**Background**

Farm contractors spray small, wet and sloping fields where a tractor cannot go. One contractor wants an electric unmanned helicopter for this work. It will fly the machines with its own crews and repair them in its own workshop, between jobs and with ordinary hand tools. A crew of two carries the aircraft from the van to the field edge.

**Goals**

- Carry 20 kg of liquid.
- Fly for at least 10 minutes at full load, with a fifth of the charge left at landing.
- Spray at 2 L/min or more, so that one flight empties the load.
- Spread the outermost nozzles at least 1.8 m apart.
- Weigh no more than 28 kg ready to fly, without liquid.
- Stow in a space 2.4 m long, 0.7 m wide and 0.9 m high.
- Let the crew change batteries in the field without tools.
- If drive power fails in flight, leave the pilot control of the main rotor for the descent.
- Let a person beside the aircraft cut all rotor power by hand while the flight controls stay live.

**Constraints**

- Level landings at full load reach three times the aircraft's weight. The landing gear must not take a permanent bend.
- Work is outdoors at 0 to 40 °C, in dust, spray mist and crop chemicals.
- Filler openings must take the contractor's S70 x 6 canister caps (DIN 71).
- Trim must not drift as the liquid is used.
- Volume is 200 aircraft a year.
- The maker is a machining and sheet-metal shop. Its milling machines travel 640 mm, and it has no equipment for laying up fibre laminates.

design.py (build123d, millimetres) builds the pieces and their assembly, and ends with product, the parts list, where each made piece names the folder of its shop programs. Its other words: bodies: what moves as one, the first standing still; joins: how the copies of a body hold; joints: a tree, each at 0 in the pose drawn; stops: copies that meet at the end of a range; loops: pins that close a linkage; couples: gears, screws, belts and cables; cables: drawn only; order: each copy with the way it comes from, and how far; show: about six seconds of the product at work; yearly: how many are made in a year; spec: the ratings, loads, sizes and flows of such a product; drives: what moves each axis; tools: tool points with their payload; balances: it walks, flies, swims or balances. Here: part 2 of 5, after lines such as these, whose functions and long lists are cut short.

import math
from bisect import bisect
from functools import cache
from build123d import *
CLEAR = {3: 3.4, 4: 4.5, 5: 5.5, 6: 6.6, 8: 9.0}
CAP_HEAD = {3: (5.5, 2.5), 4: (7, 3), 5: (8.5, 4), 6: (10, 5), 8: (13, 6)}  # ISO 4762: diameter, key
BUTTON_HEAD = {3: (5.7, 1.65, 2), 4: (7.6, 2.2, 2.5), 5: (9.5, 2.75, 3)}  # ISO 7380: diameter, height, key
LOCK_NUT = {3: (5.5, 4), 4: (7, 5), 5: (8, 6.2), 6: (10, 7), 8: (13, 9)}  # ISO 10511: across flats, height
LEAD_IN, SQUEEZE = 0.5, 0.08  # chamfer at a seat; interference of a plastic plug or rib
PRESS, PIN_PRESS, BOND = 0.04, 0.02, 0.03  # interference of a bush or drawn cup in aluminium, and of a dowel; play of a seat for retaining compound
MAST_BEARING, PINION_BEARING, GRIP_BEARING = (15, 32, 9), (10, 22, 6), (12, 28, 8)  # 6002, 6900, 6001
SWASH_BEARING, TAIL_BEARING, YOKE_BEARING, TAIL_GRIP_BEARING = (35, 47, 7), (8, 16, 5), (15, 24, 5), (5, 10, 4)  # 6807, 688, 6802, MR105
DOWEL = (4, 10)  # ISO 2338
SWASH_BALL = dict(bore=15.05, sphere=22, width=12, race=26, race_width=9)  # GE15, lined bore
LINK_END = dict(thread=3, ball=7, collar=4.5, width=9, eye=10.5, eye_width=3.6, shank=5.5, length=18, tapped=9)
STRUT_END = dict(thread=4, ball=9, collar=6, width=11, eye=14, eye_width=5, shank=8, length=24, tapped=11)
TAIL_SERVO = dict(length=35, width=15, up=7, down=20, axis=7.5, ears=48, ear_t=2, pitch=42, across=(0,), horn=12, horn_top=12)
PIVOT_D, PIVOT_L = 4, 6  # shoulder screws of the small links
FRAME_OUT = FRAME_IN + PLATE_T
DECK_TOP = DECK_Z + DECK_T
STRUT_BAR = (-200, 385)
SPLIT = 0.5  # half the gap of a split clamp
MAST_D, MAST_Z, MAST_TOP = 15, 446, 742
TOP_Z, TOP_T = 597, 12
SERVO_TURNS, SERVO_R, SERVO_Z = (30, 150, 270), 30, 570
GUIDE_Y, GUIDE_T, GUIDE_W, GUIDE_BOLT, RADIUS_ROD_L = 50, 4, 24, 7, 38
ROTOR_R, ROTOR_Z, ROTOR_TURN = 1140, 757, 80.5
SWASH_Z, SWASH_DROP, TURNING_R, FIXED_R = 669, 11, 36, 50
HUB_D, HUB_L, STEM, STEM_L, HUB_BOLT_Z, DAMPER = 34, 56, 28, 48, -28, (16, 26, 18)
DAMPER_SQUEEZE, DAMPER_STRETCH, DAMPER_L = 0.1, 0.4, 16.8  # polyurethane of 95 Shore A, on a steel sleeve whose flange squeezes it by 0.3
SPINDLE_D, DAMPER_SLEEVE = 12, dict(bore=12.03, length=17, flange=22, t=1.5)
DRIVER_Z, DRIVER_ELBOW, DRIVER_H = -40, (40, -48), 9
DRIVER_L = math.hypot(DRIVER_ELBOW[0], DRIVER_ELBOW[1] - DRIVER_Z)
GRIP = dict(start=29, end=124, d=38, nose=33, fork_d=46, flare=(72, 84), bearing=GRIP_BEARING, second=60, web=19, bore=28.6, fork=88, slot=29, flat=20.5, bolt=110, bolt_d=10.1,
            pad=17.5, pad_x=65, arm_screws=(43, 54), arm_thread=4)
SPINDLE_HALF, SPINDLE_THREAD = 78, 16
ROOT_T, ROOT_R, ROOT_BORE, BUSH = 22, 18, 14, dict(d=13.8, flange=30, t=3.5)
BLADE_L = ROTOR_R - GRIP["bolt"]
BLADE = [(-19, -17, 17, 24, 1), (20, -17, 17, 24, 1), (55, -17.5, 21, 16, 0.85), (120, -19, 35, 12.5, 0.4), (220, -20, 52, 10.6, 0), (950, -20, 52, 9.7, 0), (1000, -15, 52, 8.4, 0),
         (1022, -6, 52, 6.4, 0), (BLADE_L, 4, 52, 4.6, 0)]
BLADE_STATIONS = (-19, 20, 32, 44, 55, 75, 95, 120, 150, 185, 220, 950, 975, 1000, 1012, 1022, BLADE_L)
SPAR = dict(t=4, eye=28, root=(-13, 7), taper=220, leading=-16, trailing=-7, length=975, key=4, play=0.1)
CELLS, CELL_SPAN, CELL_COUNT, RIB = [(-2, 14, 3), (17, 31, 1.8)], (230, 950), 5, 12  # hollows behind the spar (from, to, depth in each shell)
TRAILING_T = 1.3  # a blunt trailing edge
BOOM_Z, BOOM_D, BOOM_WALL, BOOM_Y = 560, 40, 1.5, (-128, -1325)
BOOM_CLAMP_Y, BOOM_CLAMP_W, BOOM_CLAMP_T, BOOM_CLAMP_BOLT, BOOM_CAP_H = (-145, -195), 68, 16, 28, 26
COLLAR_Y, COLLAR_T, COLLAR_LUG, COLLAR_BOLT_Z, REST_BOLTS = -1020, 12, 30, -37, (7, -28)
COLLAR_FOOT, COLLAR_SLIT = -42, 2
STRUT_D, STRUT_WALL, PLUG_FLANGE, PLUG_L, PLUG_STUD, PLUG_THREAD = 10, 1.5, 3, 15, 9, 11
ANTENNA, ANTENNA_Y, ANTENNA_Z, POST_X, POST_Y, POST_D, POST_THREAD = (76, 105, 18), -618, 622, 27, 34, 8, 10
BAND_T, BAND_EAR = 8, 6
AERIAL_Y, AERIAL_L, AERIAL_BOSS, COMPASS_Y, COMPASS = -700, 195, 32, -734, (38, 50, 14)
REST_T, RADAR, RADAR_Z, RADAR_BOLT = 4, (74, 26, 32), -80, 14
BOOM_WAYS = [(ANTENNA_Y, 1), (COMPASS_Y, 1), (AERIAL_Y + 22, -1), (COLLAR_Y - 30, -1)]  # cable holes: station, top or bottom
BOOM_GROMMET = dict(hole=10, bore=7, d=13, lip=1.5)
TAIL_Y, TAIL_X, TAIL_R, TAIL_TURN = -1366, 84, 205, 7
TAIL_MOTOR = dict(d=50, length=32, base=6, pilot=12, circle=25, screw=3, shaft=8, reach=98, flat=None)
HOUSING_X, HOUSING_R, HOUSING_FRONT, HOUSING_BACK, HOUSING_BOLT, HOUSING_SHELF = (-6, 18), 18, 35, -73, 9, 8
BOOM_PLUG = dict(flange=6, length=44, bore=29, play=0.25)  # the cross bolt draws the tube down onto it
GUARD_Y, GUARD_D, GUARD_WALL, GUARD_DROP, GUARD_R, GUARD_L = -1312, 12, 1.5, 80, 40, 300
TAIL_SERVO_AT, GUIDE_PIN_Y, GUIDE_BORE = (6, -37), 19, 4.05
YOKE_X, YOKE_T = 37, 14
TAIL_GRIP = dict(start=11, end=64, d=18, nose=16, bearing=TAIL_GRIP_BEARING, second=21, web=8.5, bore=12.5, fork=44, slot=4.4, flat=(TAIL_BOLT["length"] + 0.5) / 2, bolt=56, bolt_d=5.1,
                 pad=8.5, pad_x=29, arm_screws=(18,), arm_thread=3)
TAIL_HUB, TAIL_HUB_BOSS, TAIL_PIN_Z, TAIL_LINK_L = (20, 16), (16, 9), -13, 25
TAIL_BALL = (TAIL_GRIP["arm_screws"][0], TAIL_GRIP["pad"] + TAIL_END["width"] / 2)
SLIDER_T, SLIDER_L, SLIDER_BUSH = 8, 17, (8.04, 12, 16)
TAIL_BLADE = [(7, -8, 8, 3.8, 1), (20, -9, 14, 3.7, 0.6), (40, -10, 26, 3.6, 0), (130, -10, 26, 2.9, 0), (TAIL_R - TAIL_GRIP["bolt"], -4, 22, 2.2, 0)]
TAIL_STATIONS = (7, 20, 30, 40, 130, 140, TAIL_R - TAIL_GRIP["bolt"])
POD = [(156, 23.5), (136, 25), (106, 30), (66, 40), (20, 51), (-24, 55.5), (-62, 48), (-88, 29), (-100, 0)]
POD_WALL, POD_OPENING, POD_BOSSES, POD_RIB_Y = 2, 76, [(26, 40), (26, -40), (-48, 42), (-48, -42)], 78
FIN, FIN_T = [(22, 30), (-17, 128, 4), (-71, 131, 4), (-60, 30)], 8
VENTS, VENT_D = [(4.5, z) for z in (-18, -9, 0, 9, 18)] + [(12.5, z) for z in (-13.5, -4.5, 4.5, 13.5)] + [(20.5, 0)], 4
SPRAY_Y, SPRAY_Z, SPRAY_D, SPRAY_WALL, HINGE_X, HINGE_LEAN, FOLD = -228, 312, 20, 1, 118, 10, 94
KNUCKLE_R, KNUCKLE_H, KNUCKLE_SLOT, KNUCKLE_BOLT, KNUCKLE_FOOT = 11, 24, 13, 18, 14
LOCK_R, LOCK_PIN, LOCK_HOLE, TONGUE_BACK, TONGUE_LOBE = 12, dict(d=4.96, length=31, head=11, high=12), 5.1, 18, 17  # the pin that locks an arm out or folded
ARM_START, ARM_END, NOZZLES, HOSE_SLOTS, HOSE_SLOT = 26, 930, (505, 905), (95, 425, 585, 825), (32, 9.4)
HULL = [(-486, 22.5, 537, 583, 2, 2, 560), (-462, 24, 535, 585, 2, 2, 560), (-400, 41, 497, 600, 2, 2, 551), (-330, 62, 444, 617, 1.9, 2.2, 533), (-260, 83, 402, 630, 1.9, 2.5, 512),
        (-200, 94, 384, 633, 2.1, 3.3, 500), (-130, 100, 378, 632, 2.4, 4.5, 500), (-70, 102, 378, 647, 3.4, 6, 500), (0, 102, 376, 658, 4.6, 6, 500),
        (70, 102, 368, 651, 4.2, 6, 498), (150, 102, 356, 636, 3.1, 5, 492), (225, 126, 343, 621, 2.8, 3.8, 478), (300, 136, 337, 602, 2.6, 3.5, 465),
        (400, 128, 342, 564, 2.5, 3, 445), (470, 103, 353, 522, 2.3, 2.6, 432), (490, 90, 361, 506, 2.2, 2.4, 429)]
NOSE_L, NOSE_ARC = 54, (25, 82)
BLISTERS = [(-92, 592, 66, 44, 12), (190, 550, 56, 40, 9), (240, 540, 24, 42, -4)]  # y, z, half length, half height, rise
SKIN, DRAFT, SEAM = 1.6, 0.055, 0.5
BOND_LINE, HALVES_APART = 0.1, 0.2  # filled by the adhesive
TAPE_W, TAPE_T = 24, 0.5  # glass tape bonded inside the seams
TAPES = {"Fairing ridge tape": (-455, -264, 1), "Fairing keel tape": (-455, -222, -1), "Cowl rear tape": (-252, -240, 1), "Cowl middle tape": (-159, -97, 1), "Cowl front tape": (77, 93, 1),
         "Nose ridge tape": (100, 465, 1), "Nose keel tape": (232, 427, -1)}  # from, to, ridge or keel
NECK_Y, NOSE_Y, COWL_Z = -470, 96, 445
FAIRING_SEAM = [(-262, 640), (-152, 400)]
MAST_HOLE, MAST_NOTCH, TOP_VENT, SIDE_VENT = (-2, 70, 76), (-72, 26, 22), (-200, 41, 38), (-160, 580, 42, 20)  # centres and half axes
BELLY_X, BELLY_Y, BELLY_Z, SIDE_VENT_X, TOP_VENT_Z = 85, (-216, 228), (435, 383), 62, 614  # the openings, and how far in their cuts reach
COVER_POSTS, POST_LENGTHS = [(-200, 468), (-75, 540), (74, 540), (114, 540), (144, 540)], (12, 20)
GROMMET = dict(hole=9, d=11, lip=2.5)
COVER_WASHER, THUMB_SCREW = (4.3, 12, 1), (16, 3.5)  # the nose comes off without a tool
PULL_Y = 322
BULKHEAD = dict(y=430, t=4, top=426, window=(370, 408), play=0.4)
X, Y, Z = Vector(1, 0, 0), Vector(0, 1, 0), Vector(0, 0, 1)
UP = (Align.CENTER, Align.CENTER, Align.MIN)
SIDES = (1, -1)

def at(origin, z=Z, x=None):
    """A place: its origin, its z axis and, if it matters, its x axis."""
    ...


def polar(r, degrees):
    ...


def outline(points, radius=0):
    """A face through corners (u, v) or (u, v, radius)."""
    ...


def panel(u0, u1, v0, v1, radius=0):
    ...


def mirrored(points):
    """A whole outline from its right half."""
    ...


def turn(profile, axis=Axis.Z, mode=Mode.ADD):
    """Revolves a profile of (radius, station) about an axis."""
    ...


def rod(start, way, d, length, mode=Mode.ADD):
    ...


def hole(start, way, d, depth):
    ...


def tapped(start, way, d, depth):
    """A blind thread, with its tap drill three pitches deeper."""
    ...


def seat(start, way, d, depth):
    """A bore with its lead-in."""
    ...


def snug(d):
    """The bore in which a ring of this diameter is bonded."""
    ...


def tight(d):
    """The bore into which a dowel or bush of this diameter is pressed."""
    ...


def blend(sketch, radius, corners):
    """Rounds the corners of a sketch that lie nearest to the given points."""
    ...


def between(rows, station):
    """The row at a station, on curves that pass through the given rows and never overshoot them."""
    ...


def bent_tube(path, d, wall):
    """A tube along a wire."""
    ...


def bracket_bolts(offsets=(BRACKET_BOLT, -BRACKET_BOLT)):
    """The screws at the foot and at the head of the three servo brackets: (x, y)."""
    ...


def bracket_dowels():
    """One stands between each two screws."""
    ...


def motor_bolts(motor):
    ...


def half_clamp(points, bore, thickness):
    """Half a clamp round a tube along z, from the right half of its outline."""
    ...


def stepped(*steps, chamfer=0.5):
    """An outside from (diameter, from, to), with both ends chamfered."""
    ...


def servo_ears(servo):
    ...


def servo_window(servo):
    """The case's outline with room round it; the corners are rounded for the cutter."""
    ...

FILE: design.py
@cache
def make_top_block():
    lobe = [(29, 9), (49, 18), (49, 32), (10, 32)]
    corners = [tuple(Vector(p).rotate(Axis.Z, a))[:2] for a in SERVO_TURNS for p in lobe]
    corners[2:4] = [corners[2], (15, GUIDE_Y), (-15, GUIDE_Y), (-15, 36)]  # a pad for the swash post
    with BuildPart() as block:
        extrude(outline(corners, 4.5), TOP_T)
        seat((0, 0, TOP_T), -Z, snug(MAST_BEARING[1]), MAST_BEARING[2])
        hole((0, 0, 0), Z, MAST_BEARING[1] - 4, TOP_T)
        for x, y in bracket_bolts():
            hole((x, y, 0), Z, CLEAR[4], TOP_T)
        for x, y in bracket_dowels():
            hole((x, y, 0), Z, snug(DOWEL[0]), TOP_T)
        for s in SIDES:
            tapped((s * GUIDE_BOLT, GUIDE_Y, TOP_T / 2), -Y, 3, 7)
    return block.part


def swash_post_face():
    """It stands on the top block and holds the radius rod that keeps the fixed ring from turning."""
    x, z = -RADIUS_ROD_L, SWASH_Z - SWASH_DROP - TOP_Z
    return outline([(GUIDE_W / 2, 0, 2), (GUIDE_W / 2, 16, 8), (x + 4, z + 6, 4), (x - 6, z + 4, 4), (x - 5, z - 5, 4), (-GUIDE_W / 2, 18, 10), (-GUIDE_W / 2, 0, 2)])


@cache
def make_swash_post():
    with BuildPart() as post:
        extrude(swash_post_face(), GUIDE_T)
        with Locations(*[(s * GUIDE_BOLT, TOP_T / 2) for s in SIDES]):
            Hole(CLEAR[3] / 2)
        hole((-RADIUS_ROD_L, SWASH_Z - SWASH_DROP - TOP_Z, 0), Z, 3, GUIDE_T)
    return post.part


# ================================================================ swashplate and head
def star(d, arms, reach, width):
    """A disc with square-ended arms at the given angles, blended at their roots."""
    with BuildSketch() as face:
        Circle(d / 2)
        for a, r in zip(arms, reach):
            add(panel(0, r, -width / 2, width / 2).rotate(Axis.Z, a))
        fillet([v for v in face.vertices() if abs(math.hypot(v.X, v.Y) - d / 2) < 0.01 and any(abs(abs(Vector(v).rotate(Axis.Z, -a).Y) - width / 2) < 0.01 for a in arms)], 4.5)
    return face.sketch


SWASH_RING_T = SWASH_BALL["race_width"]
SWASH_SEAT_Z = SWASH_RING_T / 2 - SWASH_DROP
PIN_BOSS_R = GUIDE_Y - LINK_END["width"]


@cache
def make_turning_ring():
    arms, face_r = (0, 90, 180, 270), TURNING_R - LINK_END["width"] / 2
    disc = star(41, arms, [face_r] * 4, 9)
    with BuildPart() as ring:
        extrude(disc, SWASH_RING_T / 2, both=True)
        rod((0, 0, 0), -Z, 38, -SWASH_SEAT_Z)
        rod((0, 0, SWASH_SEAT_Z), -Z, SWASH_BEARING[0] - BOND, SWASH_BEARING[2])
        seat((0, 0, SWASH_RING_T / 2), -Z, snug(SWASH_BALL["race"]), SWASH_RING_T)
        hole((0, 0, 0), -Z, SWASH_BALL["race"] - 2, 20)
        for a in arms:
            tapped((*polar(face_r, a), 0), -Vector(polar(1, a)), 3, 8.5)
    return ring.part


@cache
def make_fixed_ring():
    face_r = FIXED_R - LINK_END["width"] / 2
    disc = star(55, (*SERVO_TURNS, 90), [face_r] * 3 + [PIN_BOSS_R], 9)
    with BuildPart() as ring:
        extrude(disc, SWASH_RING_T / 2, both=True)
        seat((0, 0, SWASH_RING_T / 2), -Z, snug(SWASH_BEARING[1]), SWASH_BEARING[2])
        hole((0, 0, 0), -Z, SWASH_BEARING[1] - 3, SWASH_RING_T)
        for a in SERVO_TURNS:
            tapped((*polar(face_r, a), 0), -Vector(polar(1, a)), 3, 8.5)
        tapped((0, PIN_BOSS_R, 0), -Y, 3, 8.5)
    return ring.part


@cache
def make_rotor_hub():
    with BuildSketch(Plane.YZ) as end_view:
        Circle(HUB_D / 2)
        add(panel(-STEM / 2, STEM / 2, -STEM_L, 0))
        blend(end_view, 7, [(s * STEM / 2, -10) for s in SIDES])
    side_view = outline(mirrored([(HUB_L / 2, HUB_D), (HUB_L / 2, -HUB_D / 2), (STEM / 2, -HUB_D / 2 - 1, 5.5), (STEM / 2, -STEM_L, 4)]))
    with BuildPart() as hub:
        extrude(end_view.sketch, HUB_L / 2, both=True)
        extrude(Plane.XZ * side_view, HUB_D, both=True, mode=Mode.INTERSECT)
        hole((-HUB_L / 2, 0, 0), X, DAMPER[0], HUB_L)
        seat((0, 0, -STEM_L), Z, MAST_D, MAST_TOP - ROTOR_Z + STEM_L + 1)
        hole((-STEM / 2, 0, HUB_BOLT_Z), X, 5.1, STEM)
        hole((0, -STEM / 2, DRIVER_Z), Y, 3, STEM)
        for s in SIDES:
            seat((s * HUB_L / 2, 0, 0), -s * X, DAMPER[1], DAMPER[2])
    return hub.part


SPINDLE_SHAPE = stepped((SPINDLE_D, -SPINDLE_HALF, SPINDLE_HALF))


@cache
def make_spindle():
    with BuildPart() as spindle:
        turn(SPINDLE_SHAPE)
        for s in SIDES:
            tapped((0, 0, s * SPINDLE_HALF), -s * Z, 8, SPINDLE_THREAD)
    return spindle.part


@cache
def make_head_damper():
    with BuildPart() as damper:
        Cylinder((DAMPER[1] + DAMPER_SQUEEZE) / 2, DAMPER_L, align=UP)
        Hole((DAMPER[0] - DAMPER_STRETCH) / 2)
    return damper.part


DAMPER_SLEEVE_SHAPE = stepped((DAMPER[0], -DAMPER_SLEEVE["length"], -DAMPER_SLEEVE["t"]), (DAMPER_SLEEVE["flange"], -DAMPER_SLEEVE["t"], 0), chamfer=0.4)


@cache
def make_damper_sleeve():
    with BuildPart() as sleeve:
        turn(DAMPER_SLEEVE_SHAPE)
        Hole(DAMPER_SLEEVE["bore"] / 2)
    return sleeve.part


def grip_outside(g):
    """The main grip flares to its fork, so that the cheeks stand solid outside the bore."""
    r, fork = g["d"] / 2, g.get("fork_d", g["d"]) / 2
    return [(0, g["start"]), (g["nose"] / 2, g["start"]), (r, g["start"] + r / 3), *zip((r, fork), g.get("flare", ())), (fork, g["end"] - 2), (fork - 1, g["end"]), (0, g["end"])]


def grip_inside(g):
    r, width, bore = snug(g["bearing"][1]) / 2, g["bearing"][2], g["bore"] / 2
    mouth = g["second"] + width
    step = [(r + 0.3, mouth)] if bore > r + 0.3 else []
    return [(r + 0.3, g["start"]), (r, g["start"] + 0.3), (r, g["start"] + width), (g["web"] / 2, g["start"] + width), (g["web"] / 2, g["second"]), (r, g["second"]),
            (r, mouth - 0.3), *step, (bore, mouth), (bore, g["end"])]


def grip(g):
    """A blade grip along x, in the rotor's stations; its leading side is -y."""
    with BuildPart() as part:
        turn(grip_outside(g), Axis.X)
        turn([(0, g["start"]), *grip_inside(g), (0, g["end"])], Axis.X, Mode.SUBTRACT)
        extrude(panel(g["fork"], g["end"], -g["d"], g["d"]), g["slot"] / 2, both=True, mode=Mode.SUBTRACT)
        extrude(outline([(g["start"] - 1, -g["d"]), (g["pad_x"], -g["d"]), (g["pad_x"], -g["pad"], 4.2), (g["start"] - 1, -g["pad"])]), g["d"], both=True, mode=Mode.SUBTRACT)
        split(bisect_by=Plane.XY.offset(g["flat"]), keep=Keep.BOTTOM)
        split(bisect_by=Plane.XY.offset(-g["flat"]), keep=Keep.TOP)
        hole((g["bolt"], 0, -g["d"]), Z, g["bolt_d"], 2 * g["d"])
        for x in g["arm_screws"]:
            hole((x, 0, 0), -Y, g["arm_thread"], g["d"])
    return part.part


@cache
def make_blade_grip():
    return grip(GRIP)


@cache
def make_tail_grip():
    return grip(TAIL_GRIP)


ARM_T = 7


@cache
def make_pitch_arm():
    pad, face, end = -GRIP["pad"], LINK_END["width"] / 2, GRIP["arm_screws"][1] + 6.5
    with BuildPart() as arm:
        extrude(outline([(end, pad), (30, pad, 3), (14, -TURNING_R + 4.5, 5), (face, -TURNING_R + 4.5), (face, -TURNING_R - 4.5), (19, -TURNING_R - 4.5, 5), (33, pad - ARM_T, 4.5), (end, pad - ARM_T, 2)]), 5, both=True)
        for x in GRIP["arm_screws"]:
            hole((x, pad, 0), -Y, CLEAR[4], ARM_T)
        tapped((face, -TURNING_R, 0), X, 3, 8.5)
    return arm.part


@cache
def make_driver_arm():
    """Along x from its pivot; it is cranked from the hub's side to the plane of the blades."""
    inner, outer, elbow = STEM / 2 + 0.1, STEM / 2 + PIVOT_L - 0.1, PIVOT_L / 2
    with BuildPart() as arm:
        extrude(outline([(-5, inner), (21, inner, 4.5), (31, elbow, 4.5), (DRIVER_L + 4.5, elbow), (DRIVER_L + 4.5, elbow + 6), (34, elbow + 6, 4.5), (24, outer, 4.5), (-5, outer)]), DRIVER_H / 2, both=True)
        hole((0, inner, 0), Y, PIVOT_D, PIVOT_L)
        hole((DRIVER_L, elbow, 0), Y, 3, 6)
    return arm.part


def blade_section(rows, station):
    """A symmetric aerofoil that squares off toward the root, with a blunt trailing edge."""
    x, leading, trailing, thick, square = between(rows, station)
    upper = []
    for k in range(13):
        u = (1 - math.cos(math.pi * k / 12)) / 2
        foil = 5 * (0.2969 * u ** 0.5 - 0.126 * u - 0.3516 * u ** 2 + 0.2843 * u ** 3 - 0.1036 * u ** 4)
        block = 0.5 * max(1 - abs(2 * u - 1) ** 2.6, 0) ** (1 / 2.2)
        upper.append((leading + (trailing - leading) * u, (thick - 0.55 * TRAILING_T) * (foil + square * (block - foil)) + TRAILING_T / 2 * u ** 0.5))
    points = [(x, y, z) for y, z in upper[::-1]] + [(x, y, -z) for y, z in upper[1:]]
    return Wire([Edge.make_spline(points, parameters=list(range(25))), Edge.make_line(points[-1], points[0])])


def blade(rows, stations, root_r, root_t, root_l, bore):
    with BuildPart() as part:
        add(Solid.make_loft([blade_section(rows, s) for s in stations], ruled=True))
        with BuildSketch(mode=Mode.PRIVATE) as root:
            with Locations(((root_l - root_r) / 2, 0)):
                SlotOverall(root_l + root_r, 2 * root_r)
        extrude(root.sketch, root_t / 2, both=True, taper=2)
        Hole(bore / 2)
    return part.part


def rib_stations():
    return [CELL_SPAN[0] + (CELL_SPAN[1] - CELL_SPAN[0]) * k / CELL_COUNT for k in range(CELL_COUNT + 1)]


def spar_face():
    """An eye round the root bush, and a bar along the nose with a key in each rib."""
    s = SPAR
    with BuildSketch() as face:
        Circle(s["eye"] / 2)
        add(outline([(0, s["root"][0]), (s["taper"], s["leading"]), (s["length"], s["leading"], 3.5), (s["length"], s["trailing"], 3.5), (s["taper"], s["trailing"]), (0, s["root"][1])]))
        blend(face, 20, [(math.sqrt(s["eye"] ** 2 / 4 - y * y), y) for y in s["root"]])
        with Locations(*[(x, s["trailing"]) for x in rib_stations()]):
            Circle(s["key"])
    return face.sketch


@cache
def make_blade_spar():
    """It carries the blade's pull to the root bush, and brings the centre of mass onto the pitch axis."""
    face = spar_face()
    with BuildPart() as spar:
        extrude(face, SPAR["t"])
        Hole(ROOT_BORE / 2)
    return spar.part


def blade_rooms():
    """What is hollow in a blade: the spar's bed, the cells and the root's bore."""
    bed, ribs = spar_face(), rib_stations()
    with BuildPart() as rooms:
        extrude(offset(bed, SPAR["play"], mode=Mode.PRIVATE), SPAR["t"] / 2, both=True)
        for front, back, depth in CELLS:
            extrude([panel(a + RIB / 2, b - RIB / 2, front, back, 5) for a, b in zip(ribs, ribs[1:])], depth, both=True)
        Cylinder(ROOT_BORE / 2, 2 * ROOT_T)
    return rooms.part


@cache
def blade_outside():
    """The upper half, solid; its root is planed flat and rounded about the bolt."""
    with BuildSketch() as plan:
        Circle(ROOT_R)
        add(panel(0, BLADE_L + 1, -100, 100))
    with BuildPart() as half:
        add(Solid.make_loft([blade_section(BLADE, s) for s in BLADE_STATIONS], ruled=True))
        extrude(plan.sketch, ROOT_T / 2, mode=Mode.INTERSECT)
    return half.part


@cache
def make_main_blade():
    outside, rooms = blade_outside(), blade_rooms()
    with BuildPart() as shell:
        add(outside)
        add(rooms, mode=Mode.SUBTRACT)
    return shell.part


@cache
def make_blade_underside():
    upper = make_main_blade()
    with BuildPart() as shell:
        add(upper)
        mirror(about=Plane.XY, mode=Mode.REPLACE)
    return shell.part


@cache
def make_tail_blade():
    return blade(TAIL_BLADE, TAIL_STATIONS, 9, TAIL_GRIP["slot"], 16, TAIL_GRIP["bolt_d"])


BUSH_SHAPE = stepped((BUSH["d"], -ROOT_T - BUSH["t"], 0), (BUSH["flange"], 0, BUSH["t"]), chamfer=0.3)
ROOT_WASHER_SHAPE = [(0, 0), *BUSH_SHAPE[-4:]]


@cache
def make_root_bush():
    """It reaches from cheek to cheek, so that it and not the wood takes the bolt's clamp."""
    with BuildPart() as bush:
        turn(BUSH_SHAPE)
        Hole(GRIP["bolt_d"] / 2)
    return bush.part


@cache
def make_root_washer():
    with BuildPart() as washer:
        turn(ROOT_WASHER_SHAPE)
        Hole(ROOT_BORE / 2)
    return washer.part


# ================================================================ tail boom and what it carries
@cache
def make_tail_boom():
    """Along y, in the aircraft's stations."""
    with BuildPart() as boom:
        rod((0, BOOM_Y[0], 0), -Y, BOOM_D, BOOM_Y[0] - BOOM_Y[1])
        hole((0, BOOM_Y[0], 0), -Y, BOOM_D - 2 * BOOM_WALL, BOOM_Y[0] - BOOM_Y[1])
        for y, way in BOOM_WAYS:
            hole((0, y, 0), way * Z, BOOM_GROMMET["hole"], BOOM_D)
        hole((0, BOOM_CLAMP_Y[0], 0), Z, 4.2, BOOM_D)  # for the screw that clocks it
        hole((0, GUARD_Y, -BOOM_D), Z, GUARD_D + 0.1, 2 * BOOM_D)
        hole((-BOOM_D, GUARD_Y, 0), X, 4.2, 2 * BOOM_D)
    return boom.part


@cache
def make_boom_saddle():
    height = BOOM_Z - DECK_TOP
    with BuildPart() as saddle:
        half_clamp([(BOOM_CLAMP_W / 2, SPLIT), (BOOM_CLAMP_W / 2, height)], BOOM_D, BOOM_CLAMP_T)
        extrude(panel(-18, 18, 26, height - 6, 5.5), BOOM_CLAMP_T, both=True, mode=Mode.SUBTRACT)
        for s in SIDES:
            hole((s * BOOM_CLAMP_BOLT, 0, 0), Y, CLEAR[5], height)
    return saddle.part


BOOM_EAR = 12


@cache
def make_boom_cap():
    with BuildPart() as cap:
        half_clamp([(BOOM_CLAMP_W / 2, SPLIT), (BOOM_CLAMP_W / 2, BOOM_EAR), (21, BOOM_EAR, 2.6), (21, 18, 4), (10, BOOM_CAP_H, 6)], BOOM_D, BOOM_CLAMP_T)
        for s in SIDES:
            hole((s * BOOM_CLAMP_BOLT, 0, 0), Y, CLEAR[5], BOOM_EAR)
        hole((0, 0, 0), Y, 4, BOOM_CAP_H)
    return cap.part


@cache
def make_strut_collar():
    """A slit ring about z; +y is up."""
    with BuildSketch() as face:
        Circle(BOOM_D / 2 + 4)
        add([panel(-COLLAR_LUG, COLLAR_LUG, -5, 5), panel(-12, 12, COLLAR_FOOT, 0, 1)])
        blend(face, 3.2, [(i * 23.5, j * 5) for i in SIDES for j in SIDES] + [(s * 12, -20.8) for s in SIDES])
        Circle(BOOM_D / 2, mode=Mode.SUBTRACT)
        add(panel(-COLLAR_SLIT / 2, COLLAR_SLIT / 2, 2 * COLLAR_FOOT, 0), mode=Mode.SUBTRACT)
    with BuildPart() as collar:
        extrude(face.sketch, COLLAR_T / 2, both=True)
        hole((0, COLLAR_BOLT_Z, 0), X, CLEAR[4], 12)
        hole((0, COLLAR_BOLT_Z, 0), -X, 4, 12)
        for s in SIDES:
            hole((s * COLLAR_LUG, 0, 0), -s * X, 4, 12)
            hole((s * REST_BOLTS[0], REST_BOLTS[1], -COLLAR_T / 2), Z, 3, COLLAR_T)
    return collar.part


def strut_balls(side):
    half = STRUT_END["width"] / 2
    return Vector(side * (FRAME_OUT + half), *STRUT_BAR), Vector(side * (COLLAR_LUG + half), COLLAR_Y, BOOM_Z)


STRUT_L = round((strut_balls(1)[1] - strut_balls(1)[0]).length - 2 * (STRUT_END["length"] + PLUG_FLANGE), 2)
STRUT_PLUG_SHAPE = stepped((STRUT_D - 2 * STRUT_WALL - 0.06, -PLUG_L, 0), (STRUT_D, 0, PLUG_FLANGE))


def straight_tube(d, wall, start, end):
    rod((start, 0, 0), X, d, end - start)
    hole((start, 0, 0), X, d - 2 * wall, end - start)


@cache
def make_strut():
    with BuildPart() as strut:
        straight_tube(STRUT_D, STRUT_WALL, 0, STRUT_L)
    return strut.part


@cache
def make_strut_plug():
    with BuildPart() as plug:
        turn(STRUT_PLUG_SHAPE)
        tapped((0, 0, PLUG_FLANGE), -Z, 4, PLUG_THREAD)
    return plug.part


def folded_arm_at(y):
    """Where a folded spray arm's axis passes a station: its distance from the middle, and its height."""
    back = (SPRAY_Y - y) / math.cos(math.radians(HINGE_LEAN))
    return HINGE_X - back * math.tan(math.radians(FOLD - 90)), SPRAY_Z + back * math.sin(math.radians(HINGE_LEAN))


@cache
def make_boom_rest():
    """An A-frame under the collar: its two hooks take the folded spray arms, its cross piece the radar."""
    x, z = folded_arm_at(COLLAR_Y - COLLAR_T / 2 - REST_T)
    x, z = x - SPRAY_D / 2 - 0.1, z - BOOM_Z - SPRAY_D / 2 - 1.5
    with BuildPart() as rest:
        extrude(outline(mirrored([(12, -23, 2), (12, -34, 4), (x, z + 24, 8), (x, z, 5), (x + 20, z, 2), (x + 20, z - 7, 3), (x - 7, z - 7, 10), (x - 7, z + 21, 6), (x - 14, RADAR_Z - 5, 3)])), REST_T)
        extrude(outline([(0, -38), (26, RADAR_Z + 5), (-26, RADAR_Z + 5)], 3), REST_T, mode=Mode.SUBTRACT)
        with Locations(*[(s * u, v) for u, v in (REST_BOLTS, (RADAR_BOLT, RADAR_Z)) for s in SIDES]):
            Hole(CLEAR[3] / 2)
    return rest.part


def band(boss=0):
    """Half a thin band round the tail boom, with an ear each side."""
    with BuildSketch() as face:
        Circle(BOOM_D / 2 + 2.5)
        add(panel(-POST_X - 5, POST_X + 5, 0, BAND_EAR))
        if boss:
            add(panel(-6, 6, 0, boss))
        blend(face, 1.55, [(s * x, y) for s in SIDES for x, y in [(21.7, BAND_EAR), (6, 21.7)][:1 + bool(boss)]])
        add(panel(-40, 40, -40, SPLIT), mode=Mode.SUBTRACT)
        Circle(BOOM_D / 2, mode=Mode.SUBTRACT)
    return face.sketch


@cache
def make_band_half():
    with BuildPart() as half:
        extrude(band(), BAND_T / 2, both=True)
        for s in SIDES:
            hole((s * POST_X, 0, 0), Y, CLEAR[3], BAND_EAR)
    return half.part


@cache
def make_aerial_band():
    with BuildPart() as half:
        extrude(band(AERIAL_BOSS), BAND_T / 2, both=True)
        for s in SIDES:
            hole((s * POST_X, 0, 0), Y, 3, BAND_EAR)
        hole((0, 0, 0), Y, 5, AERIAL_BOSS)
    return half.part


POST_L = ANTENNA_Z - BOOM_Z - BAND_EAR
POST_SHAPE = stepped((POST_D, 0, POST_L))


@cache
def make_antenna_post():
    with BuildPart() as post:
        turn(POST_SHAPE)
        tapped((0, 0, 0), Z, 3, POST_THREAD)
        tapped((0, 0, POST_L), -Z, 3, POST_THREAD)
    return post.part


# ================================================================ tail drive
PLUG_FACE_Y = TAIL_Y + HOUSING_FRONT
BOOM_PLUG_SHAPE = stepped((BOOM_D, 0, BOOM_PLUG["flange"]), (BOOM_D - 2 * BOOM_WALL - BOOM_PLUG["play"], BOOM_PLUG["flange"], BOOM_PLUG["length"]))
HOUSING_MID = sum(HOUSING_X) / 2
PLUG_WAY_X, PLUG_WAY_D, GUARD_TOP = -7.5, 13, BOOM_D / 2 + 2


@cache
def make_boom_plug():
    """Along z from the face that carries the tail housing; y is down."""
    cross = GUARD_Y - PLUG_FACE_Y
    with BuildPart() as plug:
        turn(BOOM_PLUG_SHAPE)
        hole((0, 0, BOOM_PLUG["flange"]), Z, BOOM_PLUG["bore"], BOOM_PLUG["length"])
        for s in SIDES:
            hole((HOUSING_MID - 2, s * HOUSING_BOLT, 0), Z, CLEAR[4], BOOM_PLUG["flange"])
        hole((PLUG_WAY_X, 0, 0), Z, PLUG_WAY_D, BOOM_PLUG["flange"])  # it passes the leads' plugs
        hole((0, -BOOM_D, cross), Y, GUARD_D + 0.1, 2 * BOOM_D)
        hole((-BOOM_D, 0, cross), X, 4.2, 2 * BOOM_D)
    return plug.part


@cache
def make_tail_housing():
    """About the tail shaft (x): the motor's face on the left, a support bearing on the right, a shelf for the servo behind."""
    left, right = HOUSING_X
    with BuildSketch(Plane.YZ.offset(left)) as face:
        Circle(HOUSING_R)
        add([panel(0, HOUSING_FRONT, -15, 15), panel(HOUSING_BACK, 0, -HOUSING_SHELF, 0)])
        blend(face, 4.5, [(10, 15), (10, -15), (-16, -HOUSING_SHELF), (-HOUSING_R, 0)])
    servo = at((*TAIL_SERVO_AT, 0), Z, Y)
    with BuildPart() as housing:
        extrude(face.sketch, right - left)
        hole((left, 0, 0), X, TAIL_MOTOR["pilot"], right - left)
        seat((right, 0, 0), -X, snug(TAIL_BEARING[1]), TAIL_BEARING[2])
        for y, z in motor_bolts(TAIL_MOTOR):
            hole((left, y, z), X, CLEAR[3], right - left)
        hole((right, GUIDE_PIN_Y, 0), -X, tight(4), 10)
        extrude(servo * servo_window(TAIL_SERVO), -HOUSING_SHELF, mode=Mode.SUBTRACT)
        for p in servo_ears(TAIL_SERVO):
            hole((servo * Pos(*p)).position, -Z, 3, HOUSING_SHELF)
        for s in SIDES:
            tapped((HOUSING_MID - 2, HOUSING_FRONT, s * HOUSING_BOLT), -Y, 4, 11)
    return housing.part


@cache
def make_tail_guard():
    run = polar(GUARD_L, 45)[0]
    with BuildPart() as guard:
        with BuildLine(Plane.YZ, mode=Mode.PRIVATE) as path:
            FilletPolyline((0, GUARD_TOP), (0, -GUARD_DROP), (-run, -GUARD_DROP - run), radius=GUARD_R)
        bent_tube(path.wire(), GUARD_D, GUARD_WALL)
        hole((-GUARD_D, 0, 0), X, 4.2, 2 * GUARD_D)
    return guard.part


@cache
def make_tail_hub():
    side, thick = TAIL_HUB
    with BuildPart() as hub:
        extrude(panel(-side / 2, side / 2, -side / 2, side / 2, 4), thick / 2, both=True)
        rod((0, 0, -thick / 2), -Z, *TAIL_HUB_BOSS)
        hole((0, 0, thick / 2), -Z, TAIL_MOTOR["shaft"], thick + TAIL_HUB_BOSS[1])
        for way in (X, Y):
            hole(-way * side / 2, way, 4, side)
        hole((-side / 2, 0, TAIL_PIN_Z), X, tight(3), side)  # for the dowel
    return hub.part


@cache
def make_pitch_slider():
    """A pinwheel of four lugs for the tail links, on a sleeve for the yoke's bearing."""
    face_r, reach = TAIL_BALL[0] - PIVOT_L / 2, TAIL_BALL[1] + 4
    lug = [(face_r, 2, 3), (face_r, reach), (7, reach), (7, 10, 2.6)]
    with BuildPart() as slider:
        extrude(outline([(*tuple(Vector(p[:2]).rotate(Axis.Z, 90 * k))[:2], *p[2:]) for k in range(4) for p in lug]), SLIDER_T / 2, both=True)
        rod((0, 0, 0), -Z, 17.5, SLIDER_L - SLIDER_T / 2 - YOKE_BEARING[2])
        rod((0, 0, 0), -Z, YOKE_BEARING[0] - BOND, SLIDER_L - SLIDER_T / 2)
        seat((0, 0, SLIDER_T / 2), -Z, tight(SLIDER_BUSH[1]), SLIDER_L)
        for k in range(4):
            hole(Vector(face_r, TAIL_BALL[1]).rotate(Axis.Z, 90 * k), -Vector(polar(1, 90 * k)), 3, face_r - 6)
    return slider.part


YOKE_BALL_Y = TAIL_SERVO_AT[1] + TAIL_SERVO["horn"]

@cache
def make_pitch_yoke():
    """Along x from its inboard face: it rides on the guide pin and pushes the slider through a bearing."""
    with BuildSketch(Plane.YZ) as face:
        Circle(15)
        add([panel(0, GUIDE_PIN_Y + 5.5, -5, 5, 3), panel(YOKE_BALL_Y - 4, 0, 3, TAIL_SERVO["horn_top"], 1)])
        blend(face, 3.2, [(14, 5), (14, -5), (-14.7, 3), (-9, 12)])
    with BuildPart() as yoke:
        extrude(face.sketch, YOKE_T)
        hole((0, 0, 0), X, YOKE_BEARING[1] - 3, YOKE_T)
        seat((YOKE_T, 0, 0), -X, snug(YOKE_BEARING[1]), YOKE_BEARING[2])
        hole((0, GUIDE_PIN_Y, 0), X, GUIDE_BORE, YOKE_T)
        hole((YOKE_T / 2, YOKE_BALL_Y, TAIL_SERVO["horn_top"]), -Z, 3, 9)
    return yoke.part


@cache
def pod_body(inset=0, past=0):
    """The pod's outside or, with the wall as inset, its room: a body of revolution about y."""
    spine = Edge.make_spline([(r, y) for y, r in POD], tangents=[(0.03, -1), (-1, 0)])
    points = [spine @ (k / 24) + Z.cross(spine % (k / 24)) * -inset for k in range(25)]
    front, back = Vector(points[0].X, POD[0][0] + past), Vector(0, POD[-1][0] + inset)
    edges = [Edge.make_spline([front, *points[1:-1], back], tangents=[(0.03, -1), (-1, 0)]), *Wire.make_polygon([back, (0, front.Y), front], close=False).edges()]
    with BuildPart() as body:
        revolve(Face(Wire(edges)).rotate(Axis.Y, 180), Axis.Y)
    return body.part


@cache
def pod_outside():
    """Pod and fin, whole."""
    body = pod_body()
    with BuildPart() as whole:
        add(body)
        extrude(Plane.YZ * outline(FIN), FIN_T / 2, both=True, taper=35)
    return whole.part


def pod_fittings(screwed):
    """What stands inside the right half: four bosses, and a rib that grips the boom."""
    with BuildPart() as fittings:
        for y, z in POD_BOSSES:
            turn([(0, 0), (4.6, 0), (5.4, 45), (0, 45)] if screwed else [(0, 0), (3, 0), (3.8, 45), (0, 45)], Axis((0, y, z), X))
        extrude(outline([(0, POD_RIB_Y - 0.5), (45, POD_RIB_Y - 0.95), (45, POD_RIB_Y + 0.95), (0, POD_RIB_Y + 0.5)]), 45, both=True)
        hole((0, 0, 0), Y, BOOM_D - SQUEEZE, 200)
    return fittings.part


def pod_cuts(screwed):
    """Openings of the half on +x: the guard's notch, and either the screws' wells or their pilots and the rotor's opening."""
    with BuildPart() as cuts:
        rod((0, GUARD_Y - TAIL_Y, -25), -Z, GUARD_D + 0.6, 40)
        for y, z in POD_BOSSES:
            turn([(0, -1), (1.6, -1), (1.6, 2), (3.1, 2), (3.8, 45), (0, 45)] if screwed else [(0, -1), (1.2, -1), (1.1, 12), (0, 12)], Axis((0, y, z), X))
        if not screwed:
            turn([(0, 20), (POD_OPENING / 2 - 1, 20), (POD_OPENING / 2 + 1, 60), (0, 60)], Axis.X)
    return cuts.part


def pod_core(screwed):
    """What the mould's core forms of a half: the room, the guard's notch and the screws' pilots."""
    room, fittings, cuts = pod_body(POD_WALL, 1), pod_fittings(screwed), pod_cuts(screwed).solids()
    with BuildPart() as core:
        add(room - fittings)
        add([cut for cut in cuts if cut.bounding_box().max.X < 20])
        split(bisect_by=Plane.YZ)
        if screwed:
            mirror(about=Plane.YZ, mode=Mode.REPLACE)
    return core.part


def pod_half(screwed, vents=VENTS):
    outside, room, fittings, cuts = pod_outside(), pod_body(POD_WALL, 1), pod_fittings(screwed), pod_cuts(screwed)
    with BuildPart() as half:
        add(outside)
        add(room - fittings, mode=Mode.SUBTRACT)
        add(cuts, mode=Mode.SUBTRACT)
        split(bisect_by=Plane.YZ)
        split(bisect_by=Plane((0, POD[0][0], 0), z_dir=(-0.02, -1, 0)))
        for x, z in vents:
            hole((x, POD[-1][0] - 1, z), Y, VENT_D, 16)
        if screwed:
            mirror(about=Plane.YZ, mode=Mode.REPLACE)
    return half.part


@cache
def make_pod_right():
    return pod_half(False)


@cache
def make_pod_left():
    return pod_half(True)


@cache
def make_neck_ring():
    """A rubber ring that closes a cover's neck round the boom; its lip goes into the neck. It is stretched by 3%."""
    with BuildPart() as ring:
        turn([(0, -6), (BOOM_D / 2 + 1.6, -6), (BOOM_D / 2 + 1.6, 0), (24, 0), (24, 4.5), (22.5, 6), (0, 6)])
        Hole(0.97 * BOOM_D / 2)
    return ring.part


# ================================================================ spray boom
KNUCKLE_BACK = FRAME_OUT - HINGE_X
TONGUE_T = KNUCKLE_SLOT - 1
TONGUE_SHAPE = stepped((37, -TONGUE_BACK, KNUCKLE_R + 2), (2 * KNUCKLE_R, KNUCKLE_R + 2, ARM_START), (SPRAY_D - 2 * SPRAY_WALL - 0.06, ARM_START, ARM_START + 30))


@cache
def make_knuckle():
    """The fixed fork of a spray arm's hinge, which stands on z."""
    foot = KNUCKLE_BACK + KNUCKLE_FOOT
    half = [(KNUCKLE_BACK, KNUCKLE_BOLT + 5.5), (foot, KNUCKLE_BOLT + 5.5, 1), (foot, KNUCKLE_R, 3.2), (KNUCKLE_R, KNUCKLE_R, KNUCKLE_R - 0.5)]
    with BuildPart() as knuckle:
        extrude(outline(half + [(p[0], -p[1], *p[2:]) for p in half[::-1]]), KNUCKLE_H / 2, both=True)
        extrude(panel(-TONGUE_BACK, 20, -20, 20), KNUCKLE_SLOT / 2, both=True, mode=Mode.SUBTRACT)
        hole((0, 0, -KNUCKLE_H), Z, 6.1, 2 * KNUCKLE_H)
        hole((-LOCK_R, 0, -KNUCKLE_H), Z, LOCK_HOLE, 2 * KNUCKLE_H)
        hole((KNUCKLE_BACK, 0, 0), X, SPRAY_D + 0.1, KNUCKLE_FOOT)
        for s in SIDES:
            hole((KNUCKLE_BACK, s * KNUCKLE_BOLT, 0), X, CLEAR[4], KNUCKLE_FOOT)
    return knuckle.part


@cache
def make_tongue():
    """Its square corner meets the back of the fork when the arm stands out. The lock pin has one hole for that, and one for the folded arm."""
    back, r = -TONGUE_BACK, KNUCKLE_R
    with BuildPart() as tongue:
        turn([(0, r + 2), *TONGUE_SHAPE[4:]], Axis.X)
        extrude(outline([(r + 2, -r), (r + 2, r), (back, r), (back, -TONGUE_LOBE, TONGUE_LOBE - 0.1), (4, -TONGUE_LOBE, 3), (r - 1, -r, 6.2)]), TONGUE_T / 2, both=True)
        for s in SIDES:
            extrude(Plane.XY.offset(s * TONGUE_T / 2) * panel(0, r + 3, -r, r), s * r, mode=Mode.SUBTRACT)
        hole((0, 0, -TONGUE_T), Z, 6.1, 2 * TONGUE_T)
        for turned in (0, FOLD):
            hole((*polar(LOCK_R, 180 + turned), -TONGUE_T), Z, LOCK_HOLE, 2 * TONGUE_T)
    return tongue.part


@cache
def make_centre_tube():
    with BuildPart() as tube:
        straight_tube(SPRAY_D, SPRAY_WALL, -FRAME_OUT - KNUCKLE_FOOT, FRAME_OUT + KNUCKLE_FOOT)
    return tube.part


@cache
def make_spray_arm():
    """In its hinge's stations; the hoses run inside it and pass the slots."""
    with BuildPart() as tube:
        straight_tube(SPRAY_D, SPRAY_WALL, ARM_START, ARM_END)
        with BuildSketch():
            with Locations(*[(x, 0) for x in HOSE_SLOTS]):
                SlotOverall(*HOSE_SLOT)
        extrude(amount=SPRAY_D, mode=Mode.SUBTRACT)
    return tube.part


# ================================================================ covers: formed in halves and bonded along the middle
NOSE_STATION = HULL[-1][0] + 100


def hull_point(station, angle):
    """A point of the covers' right side. Angles go from the keel (-90) to the ridge (90), and on into the forming tool's skirt; stations beyond the last row run round the nose."""
    last = HULL[-1][0]
    y, half, bottom, top, above, below, mid = between(HULL, min(station, last))
    share = max(station - last, 0) / (NOSE_STATION - last)
    if share:
        start, now = (math.radians(NOSE_ARC[0] + (NOSE_ARC[1] - NOSE_ARC[0]) * k) for k in (0, share))
        shrink = math.cos(now) / math.cos(start)
        y, half, bottom, top = last + NOSE_L * (math.sin(now) - math.sin(start)) / (1 - math.sin(start)), half * shrink, mid + (bottom - mid) * shrink, mid + (top - mid) * shrink
    c, s = polar(1, angle)
    high, full = (top - mid, above) if s > 0 else (mid - bottom, below)
    r = (abs(c) ** full + abs(s) ** full) ** (-1 / full) if c > 0 else 1 / abs(s)
    x = half * r * c
    z = mid + (high - DRAFT * x) * r * s
    swell = sum(rise * max(0, 1 - ((y - y0) / long) ** 2 - ((z - z0) / tall) ** 2) ** 2 for y0, z0, long, tall, rise in BLISTERS)
    return Vector(x + swell * c, y - DRAFT * x * share, z + swell * s)


def hull_section(station, inset, flat):
    points = []
    for angle in range(-105, 106, 5):
        normal = (hull_point(station + 1, angle) - hull_point(station - 1, angle)).cross(hull_point(station, angle + 1) - hull_point(station, angle - 1)).normalized()
        points.append(hull_point(station, angle) - normal * inset)
    if flat:  # an end of the loft is plane
        plane = Plane(points[len(points) // 2], z_dir=(DRAFT * (station == NOSE_STATION), 1, 0))
        points = [p.project_to_plane(plane) for p in points]
    return Wire([Edge.make_spline(points, parameters=list(range(len(points)))), Edge.make_line(points[-1], points[0])])


@cache
def hull(first, last, inset=0):
    """The right half of the covers between two stations, solid; with the skin as inset, the forming tool."""
    count = round((last - first) / 11)
    return Solid.make_loft([hull_section(first + (last - first) * k / count, inset, k in (0, count)) for k in range(count + 1)])


def seam_y(z):
    (y0, z0), (y1, z1) = FAIRING_SEAM
    return y0 + (y1 - y0) * (z - z0) / (z1 - z0)


# each cover: its stations, and its trimmed outline seen from the side
FAIRING = (HULL[0][0] + 1, -128), [(NECK_Y, 350), (seam_y(350) - SEAM, 350), (seam_y(680) - SEAM, 680), (NECK_Y, 680)]
COWL = (-290, 124), [(seam_y(COWL_Z) + SEAM, COWL_Z), (NOSE_Y - SEAM, COWL_Z), (NOSE_Y - SEAM, 680), (seam_y(680) + SEAM, 680)]
NOSE = (70, NOSE_STATION), [(NOSE_Y + SEAM, 320), (600, 320), (600, 680), (NOSE_Y + SEAM, 680)]
COVER_HOLES = {"fairing": COVER_POSTS[:1], "cowl": COVER_POSTS[1:3], "nose": COVER_POSTS[3:]}


def cover_half(cover, posts, apart=HALVES_APART):
    stations, side_view = cover
    outside, room = hull(*stations), hull(*stations, SKIN)
    add(outside & extrude(Plane.YZ.offset(apart / 2) * outline(side_view), 200, dir=X, mode=Mode.PRIVATE))
    add(room, mode=Mode.SUBTRACT)
    for y, z in posts:
        hole((60, y, z), X, GROMMET["hole"], 60)


def belly_opening(y0, y1):
    return panel(-BELLY_X, BELLY_X, y0, y1, 12)


def top_openings():
    """The mast's opening with its notch, and the vent behind it."""
    with BuildSketch() as openings:
        for y, across, along in (MAST_HOLE, MAST_NOTCH, TOP_VENT):
            with Locations((0, y)):
                Ellipse(across, along)
    return openings.sketch


def side_vent():
    return Ellipse(*SIDE_VENT[2:], mode=Mode.PRIVATE).moved(Pos(*SIDE_VENT[:2]))


@cache
def make_fairing_right():
    with BuildPart() as half:
        cover_half(FAIRING, COVER_HOLES["fairing"])
        extrude(Plane.XY.offset(BELLY_Z[0]) * belly_opening(BELLY_Y[0], 0), -100, mode=Mode.SUBTRACT)
    return half.part


@cache
def make_cowl_right():
    top, side = top_openings(), side_vent()
    with BuildPart() as half:
        cover_half(COWL, COVER_HOLES["cowl"], BOND_LINE)
        extrude(Plane.XY.offset(TOP_VENT_Z) * top, 90, mode=Mode.SUBTRACT)
        extrude(Plane.YZ.offset(SIDE_VENT_X) * side, 90, mode=Mode.SUBTRACT)
    return half.part


@cache
def make_nose_right():
    with BuildPart() as half:
        cover_half(NOSE, COVER_HOLES["nose"])
        extrude(Plane.XY.offset(BELLY_Z[1]) * belly_opening(0, BELLY_Y[1]), -100, mode=Mode.SUBTRACT)
    return half.part


def other_hand(right):
    with BuildPart() as left:
        add(right)
        mirror(about=Plane.YZ, mode=Mode.REPLACE)
    return left.part


@cache
def make_fairing_left():
    return other_hand(make_fairing_right())


@cache
def make_cowl_left():
    return other_hand(make_cowl_right())


@cache
def make_nose_left():
    return other_hand(make_nose_right())


def seam_tape(name):
    """A strip that lies inside a cover, across its ridge or keel."""
    first, last, sense = TAPES[name]

    def under_skin(y, x, depth):
        angle = sense * (90 - math.degrees(math.atan2(x, between(HULL, y)[1])))
        normal = (hull_point(y + 1, angle) - hull_point(y - 1, angle)).cross(hull_point(y, angle - sense) - hull_point(y, angle)).normalized()
        return hull_point(y, angle) - Z * sense * depth / abs(normal.Z)

    def section(y):
        top, bottom = ([under_skin(y, TAPE_W * k / 8, depth) for k in range(5)] for depth in (SKIN, SKIN + TAPE_T))
        right = [(p.X, y, p.Z) for p in top + bottom[::-1]]
        return Wire.make_polygon(right + [(-x, y, z) for x, y, z in right[-2:0:-1]])

    count = math.ceil((last - first) / 14)
    with BuildPart() as tape:
        add(Solid.make_loft([section(first + (last - first) * k / count) for k in range(count + 1)]))
    return tape.part


@cache
def make_nose_bulkhead():
    """Bonded into the nose; its window slides over the side plates' tips, which carry the nose's front."""
    b, room = BULKHEAD, hull(*NOSE[0], SKIN + BOND_LINE)
    with BuildPart() as bulkhead:
        extrude(Plane.XZ.offset(-b["y"]) * panel(0, 150, 320, b["top"]), -b["t"])
        add(room, mode=Mode.INTERSECT)
        mirror(about=Plane.YZ)
        extrude(Plane.XZ * panel(-FRAME_OUT - b["play"], FRAME_OUT + b["play"], b["window"][0] - b["play"], b["window"][1] + b["play"], 1), -600, mode=Mode.SUBTRACT)
    return bulkhead.part


@cache
def make_nose_pull():
    """The two-horned grip by which the nose is drawn off."""
    crown = hull_point(PULL_Y, 90).Z
    skin = hull(*NOSE[0]).moved(Pos(0, 0, BOND_LINE))
    with BuildPart() as pull:
        extrude(Plane.XZ.offset(-PULL_Y) * outline(mirrored([(30, crown - 12), (32, crown + 27, 1.5), (27, crown + 27, 1.5), (19, crown + 9, 5)])), 5, both=True)
        split(bisect_by=Plane.YZ)
        add(skin, mode=Mode.SUBTRACT)
        mirror(about=Plane.YZ)
    return pull.part


# ================================================================ bought parts
def hexagon(flats):
    return outline([polar(flats / math.sqrt(3), 60 * k) for k in range(6)])


def hex_socket(top, key, depth):
    extrude(Plane.XY.offset(top) * hexagon(key), -depth, mode=Mode.SUBTRACT)


def shank(d, length):
    return [(0, -length), (0.39 * d, -length), (d / 2, 0.12 * d - length), (d / 2, 0)]


@cache
def cap_screw(d, length):
    head, key = CAP_HEAD[d]
    with BuildPart() as screw:
        turn([*shank(d, length), (head / 2, 0), (head / 2, 0.9 * d), (0.45 * head, d), (0, d)])
        hex_socket(d, key, 0.55 * d)
    return screw.part


@cache
def button_screw(d, length):
    head, high, key = BUTTON_HEAD[d]
    with BuildPart() as screw:
        turn([*shank(d, length), (head / 2, 0), (head / 2, 0.15 * high), (0.45 * head, 0.4 * high), (0.22 * head, high), (0, high)])
        hex_socket(high, key, 0.6 * high)
    return screw.part


@cache
def set_screw(d, length):
    with BuildPart() as screw:
        turn([*shank(d, length), (0, 0)])
        hex_socket(0, d / 2, 2)
    return screw.part


@cache
def tapping_screw(d, length):
    with BuildPart() as screw:
        turn([(0, -length), (0.1 * d, -length), (d / 2, 0.8 * d - length), (d / 2, 0), (0.95 * d, 0), (0.95 * d, 0.48 * d), (0.62 * d, 0.83 * d), (0, 0.83 * d)])
    return screw.part


@cache
def shoulder_screw(d, length, thread, thread_l, head, high=3, key=2.5):
    """The origin is where its shoulder seats."""
    with BuildPart() as screw:
        turn([*shank(thread, thread_l), (d / 2, 0), (d / 2, length), (head / 2, length), (head / 2, length + high), (0, length + high)])
        hex_socket(length + high, key, 2 * high / 3)
    return screw.part


def make_thumb_screw():
    """Its knurl is left plain."""
    r, high = THUMB_SCREW[0] / 2, THUMB_SCREW[1]
    with BuildPart() as screw:
        turn([*shank(4, 16), (r - 0.4, 0), (r, 0.4), (r, high - 0.4), (r - 0.4, high), (0, high)])
    return screw.part


def make_lock_pin():
    """Its head bears on z = 0. The button frees two balls under the fork, which are left out"""
    k, r = LOCK_PIN, LOCK_PIN["head"] / 2
    with BuildPart() as pin:
        turn([*shank(k["d"], k["length"]), (r - 1, 0), (r - 1, 2), (r - 2, 4), (r - 2, k["high"] - 5), (r, k["high"] - 3), (r, k["high"] - 2), (2, k["high"] - 2), (2, k["high"]), (0, k["high"])])
    return pin.part


@cache
def make_dowel():
    with BuildPart() as pin:
        turn(stepped((DOWEL[0], 0, DOWEL[1]), chamfer=0.4))
    return pin.part


@cache
def lock_nut(d):
    flats, high = LOCK_NUT[d]
    with BuildPart() as nut:
        extrude(hexagon(flats), 0.7 * high)
        Cylinder(0.46 * flats, high, align=UP)
        Hole(d / 2)
    return nut.part


@cache
def ring(bore, outside, length):
    """A washer, shim, bush or, with no bore, a pin or rod, standing on z = 0."""
    with BuildPart() as part:
        turn([(bore / 2, 0), (outside / 2, 0), (outside / 2, length), (bore / 2, length)])
    return part.part


def bearing_inner(size):
    bore, outside, width = size
    return ring(bore, bore + 0.32 * (outside - bore), width)


@cache
def bearing_outer(size):
    """With its balls and seals."""
    bore, outside, width = size
    inner, land = (bore + 0.32 * (outside - bore)) / 2 + 0.03, (outside - 0.32 * (outside - bore)) / 2
    with BuildPart() as part:
        turn([(inner, 0.3), (land, 0.3), (land, 0), (outside / 2, 0), (outside / 2, width), (land, width), (land, width - 0.3), (inner, width - 0.3)])
    return part.part


MAST_THRUST_BORE = 15  # bore of the shaft washer
MAST_THRUST_OD = 28  # outside diameter of the housing washer
MAST_THRUST_H = 9  # height
MAST_THRUST_HB = 16  # bore of the housing washer, clear of the shaft
MAST_THRUST_R = 0.3  # smallest corner radius of the washers
MAST_THRUST_BALL = 4.762  # ball diameter
MAST_THRUST_N = 12  # balls


def mast_thrust_helper(bore, outside):
    with BuildPart() as washer:
        Cylinder(outside / 2, (MAST_THRUST_H - 0.55 * MAST_THRUST_BALL) / 2, align=(Align.CENTER, Align.CENTER, Align.MIN))
        Cylinder(bore / 2, MAST_THRUST_H, mode=Mode.SUBTRACT)
        fillet(washer.edges().filter_by(GeomType.CIRCLE).group_by(Axis.Z)[0], MAST_THRUST_R)
        with Locations((0, 0, MAST_THRUST_H / 2 + 0.02 * MAST_THRUST_BALL - 0.02)):
            Torus((MAST_THRUST_BORE + MAST_THRUST_OD) / 4, 0.52 * MAST_THRUST_BALL, mode=Mode.SUBTRACT)  # the groove that the balls run in
    return washer.part


def make_mast_thrust_housing_washer():
    return mast_thrust_helper(MAST_THRUST_HB, MAST_THRUST_OD)


def make_mast_thrust_balls():
    with BuildPart() as balls:
        Cylinder((MAST_THRUST_BORE + MAST_THRUST_OD) / 4 + 0.58 * MAST_THRUST_BALL, 0.35 * MAST_THRUST_BALL)  # the cage
        Cylinder((MAST_THRUST_BORE + MAST_THRUST_OD) / 4 - 0.58 * MAST_THRUST_BALL, MAST_THRUST_H, mode=Mode.SUBTRACT)
        with PolarLocations((MAST_THRUST_BORE + MAST_THRUST_OD) / 4, MAST_THRUST_N):
            Sphere(MAST_THRUST_BALL / 2)
    return Pos(0, 0, MAST_THRUST_H / 2) * balls.part


def make_mast_thrust_shaft_washer():
    return Location((0, 0, MAST_THRUST_H), (180, 0, 0)) * mast_thrust_helper(MAST_THRUST_BORE, MAST_THRUST_OD - 0.2)


GRIP_THRUST_BORE = 12  # bore of the shaft washer
GRIP_THRUST_OD = 26  # outside diameter of the housing washer
GRIP_THRUST_H = 9  # height
GRIP_THRUST_HB = 13  # bore of the housing washer, clear of the shaft
GRIP_THRUST_R = 0.3  # smallest corner radius of the washers
GRIP_THRUST_BALL = 4.762  # ball diameter
GRIP_THRUST_N = 11  # balls


def grip_thrust_helper(bore, outside):
    with BuildPart() as washer:
        Cylinder(outside / 2, (GRIP_THRUST_H - 0.55 * GRIP_THRUST_BALL) / 2, align=(Align.CENTER, Align.CENTER, Align.MIN))
        Cylinder(bore / 2, GRIP_THRUST_H, mode=Mode.SUBTRACT)
        fillet(washer.edges().filter_by(GeomType.CIRCLE).group_by(Axis.Z)[0], GRIP_THRUST_R)
        with Locations((0, 0, GRIP_THRUST_H / 2 + 0.02 * GRIP_THRUST_BALL - 0.02)):
            Torus((GRIP_THRUST_BORE + GRIP_THRUST_OD) / 4, 0.52 * GRIP_THRUST_BALL, mode=Mode.SUBTRACT)  # the groove that the balls run in
    return washer.part


def make_grip_thrust_housing_washer():
    return grip_thrust_helper(GRIP_THRUST_HB, GRIP_THRUST_OD)


def make_grip_thrust_balls():
    with BuildPart() as balls:
        Cylinder((GRIP_THRUST_BORE + GRIP_THRUST_OD) / 4 + 0.58 * GRIP_THRUST_BALL, 0.35 * GRIP_THRUST_BALL)  # the cage
        Cylinder((GRIP_THRUST_BORE + GRIP_THRUST_OD) / 4 - 0.58 * GRIP_THRUST_BALL, GRIP_THRUST_H, mode=Mode.SUBTRACT)
        with PolarLocations((GRIP_THRUST_BORE + GRIP_THRUST_OD) / 4, GRIP_THRUST_N):
            Sphere(GRIP_THRUST_BALL / 2)
    return Pos(0, 0, GRIP_THRUST_H / 2) * balls.part


def make_grip_thrust_shaft_washer():
    return Location((0, 0, GRIP_THRUST_H), (180, 0, 0)) * grip_thrust_helper(GRIP_THRUST_BORE, GRIP_THRUST_OD - 0.2)


def thrust_seat(size):
    """The housing washer, on z = 0."""
    return ring(size[0] + size[2] / 9, size[1], 0.3 * size[2])
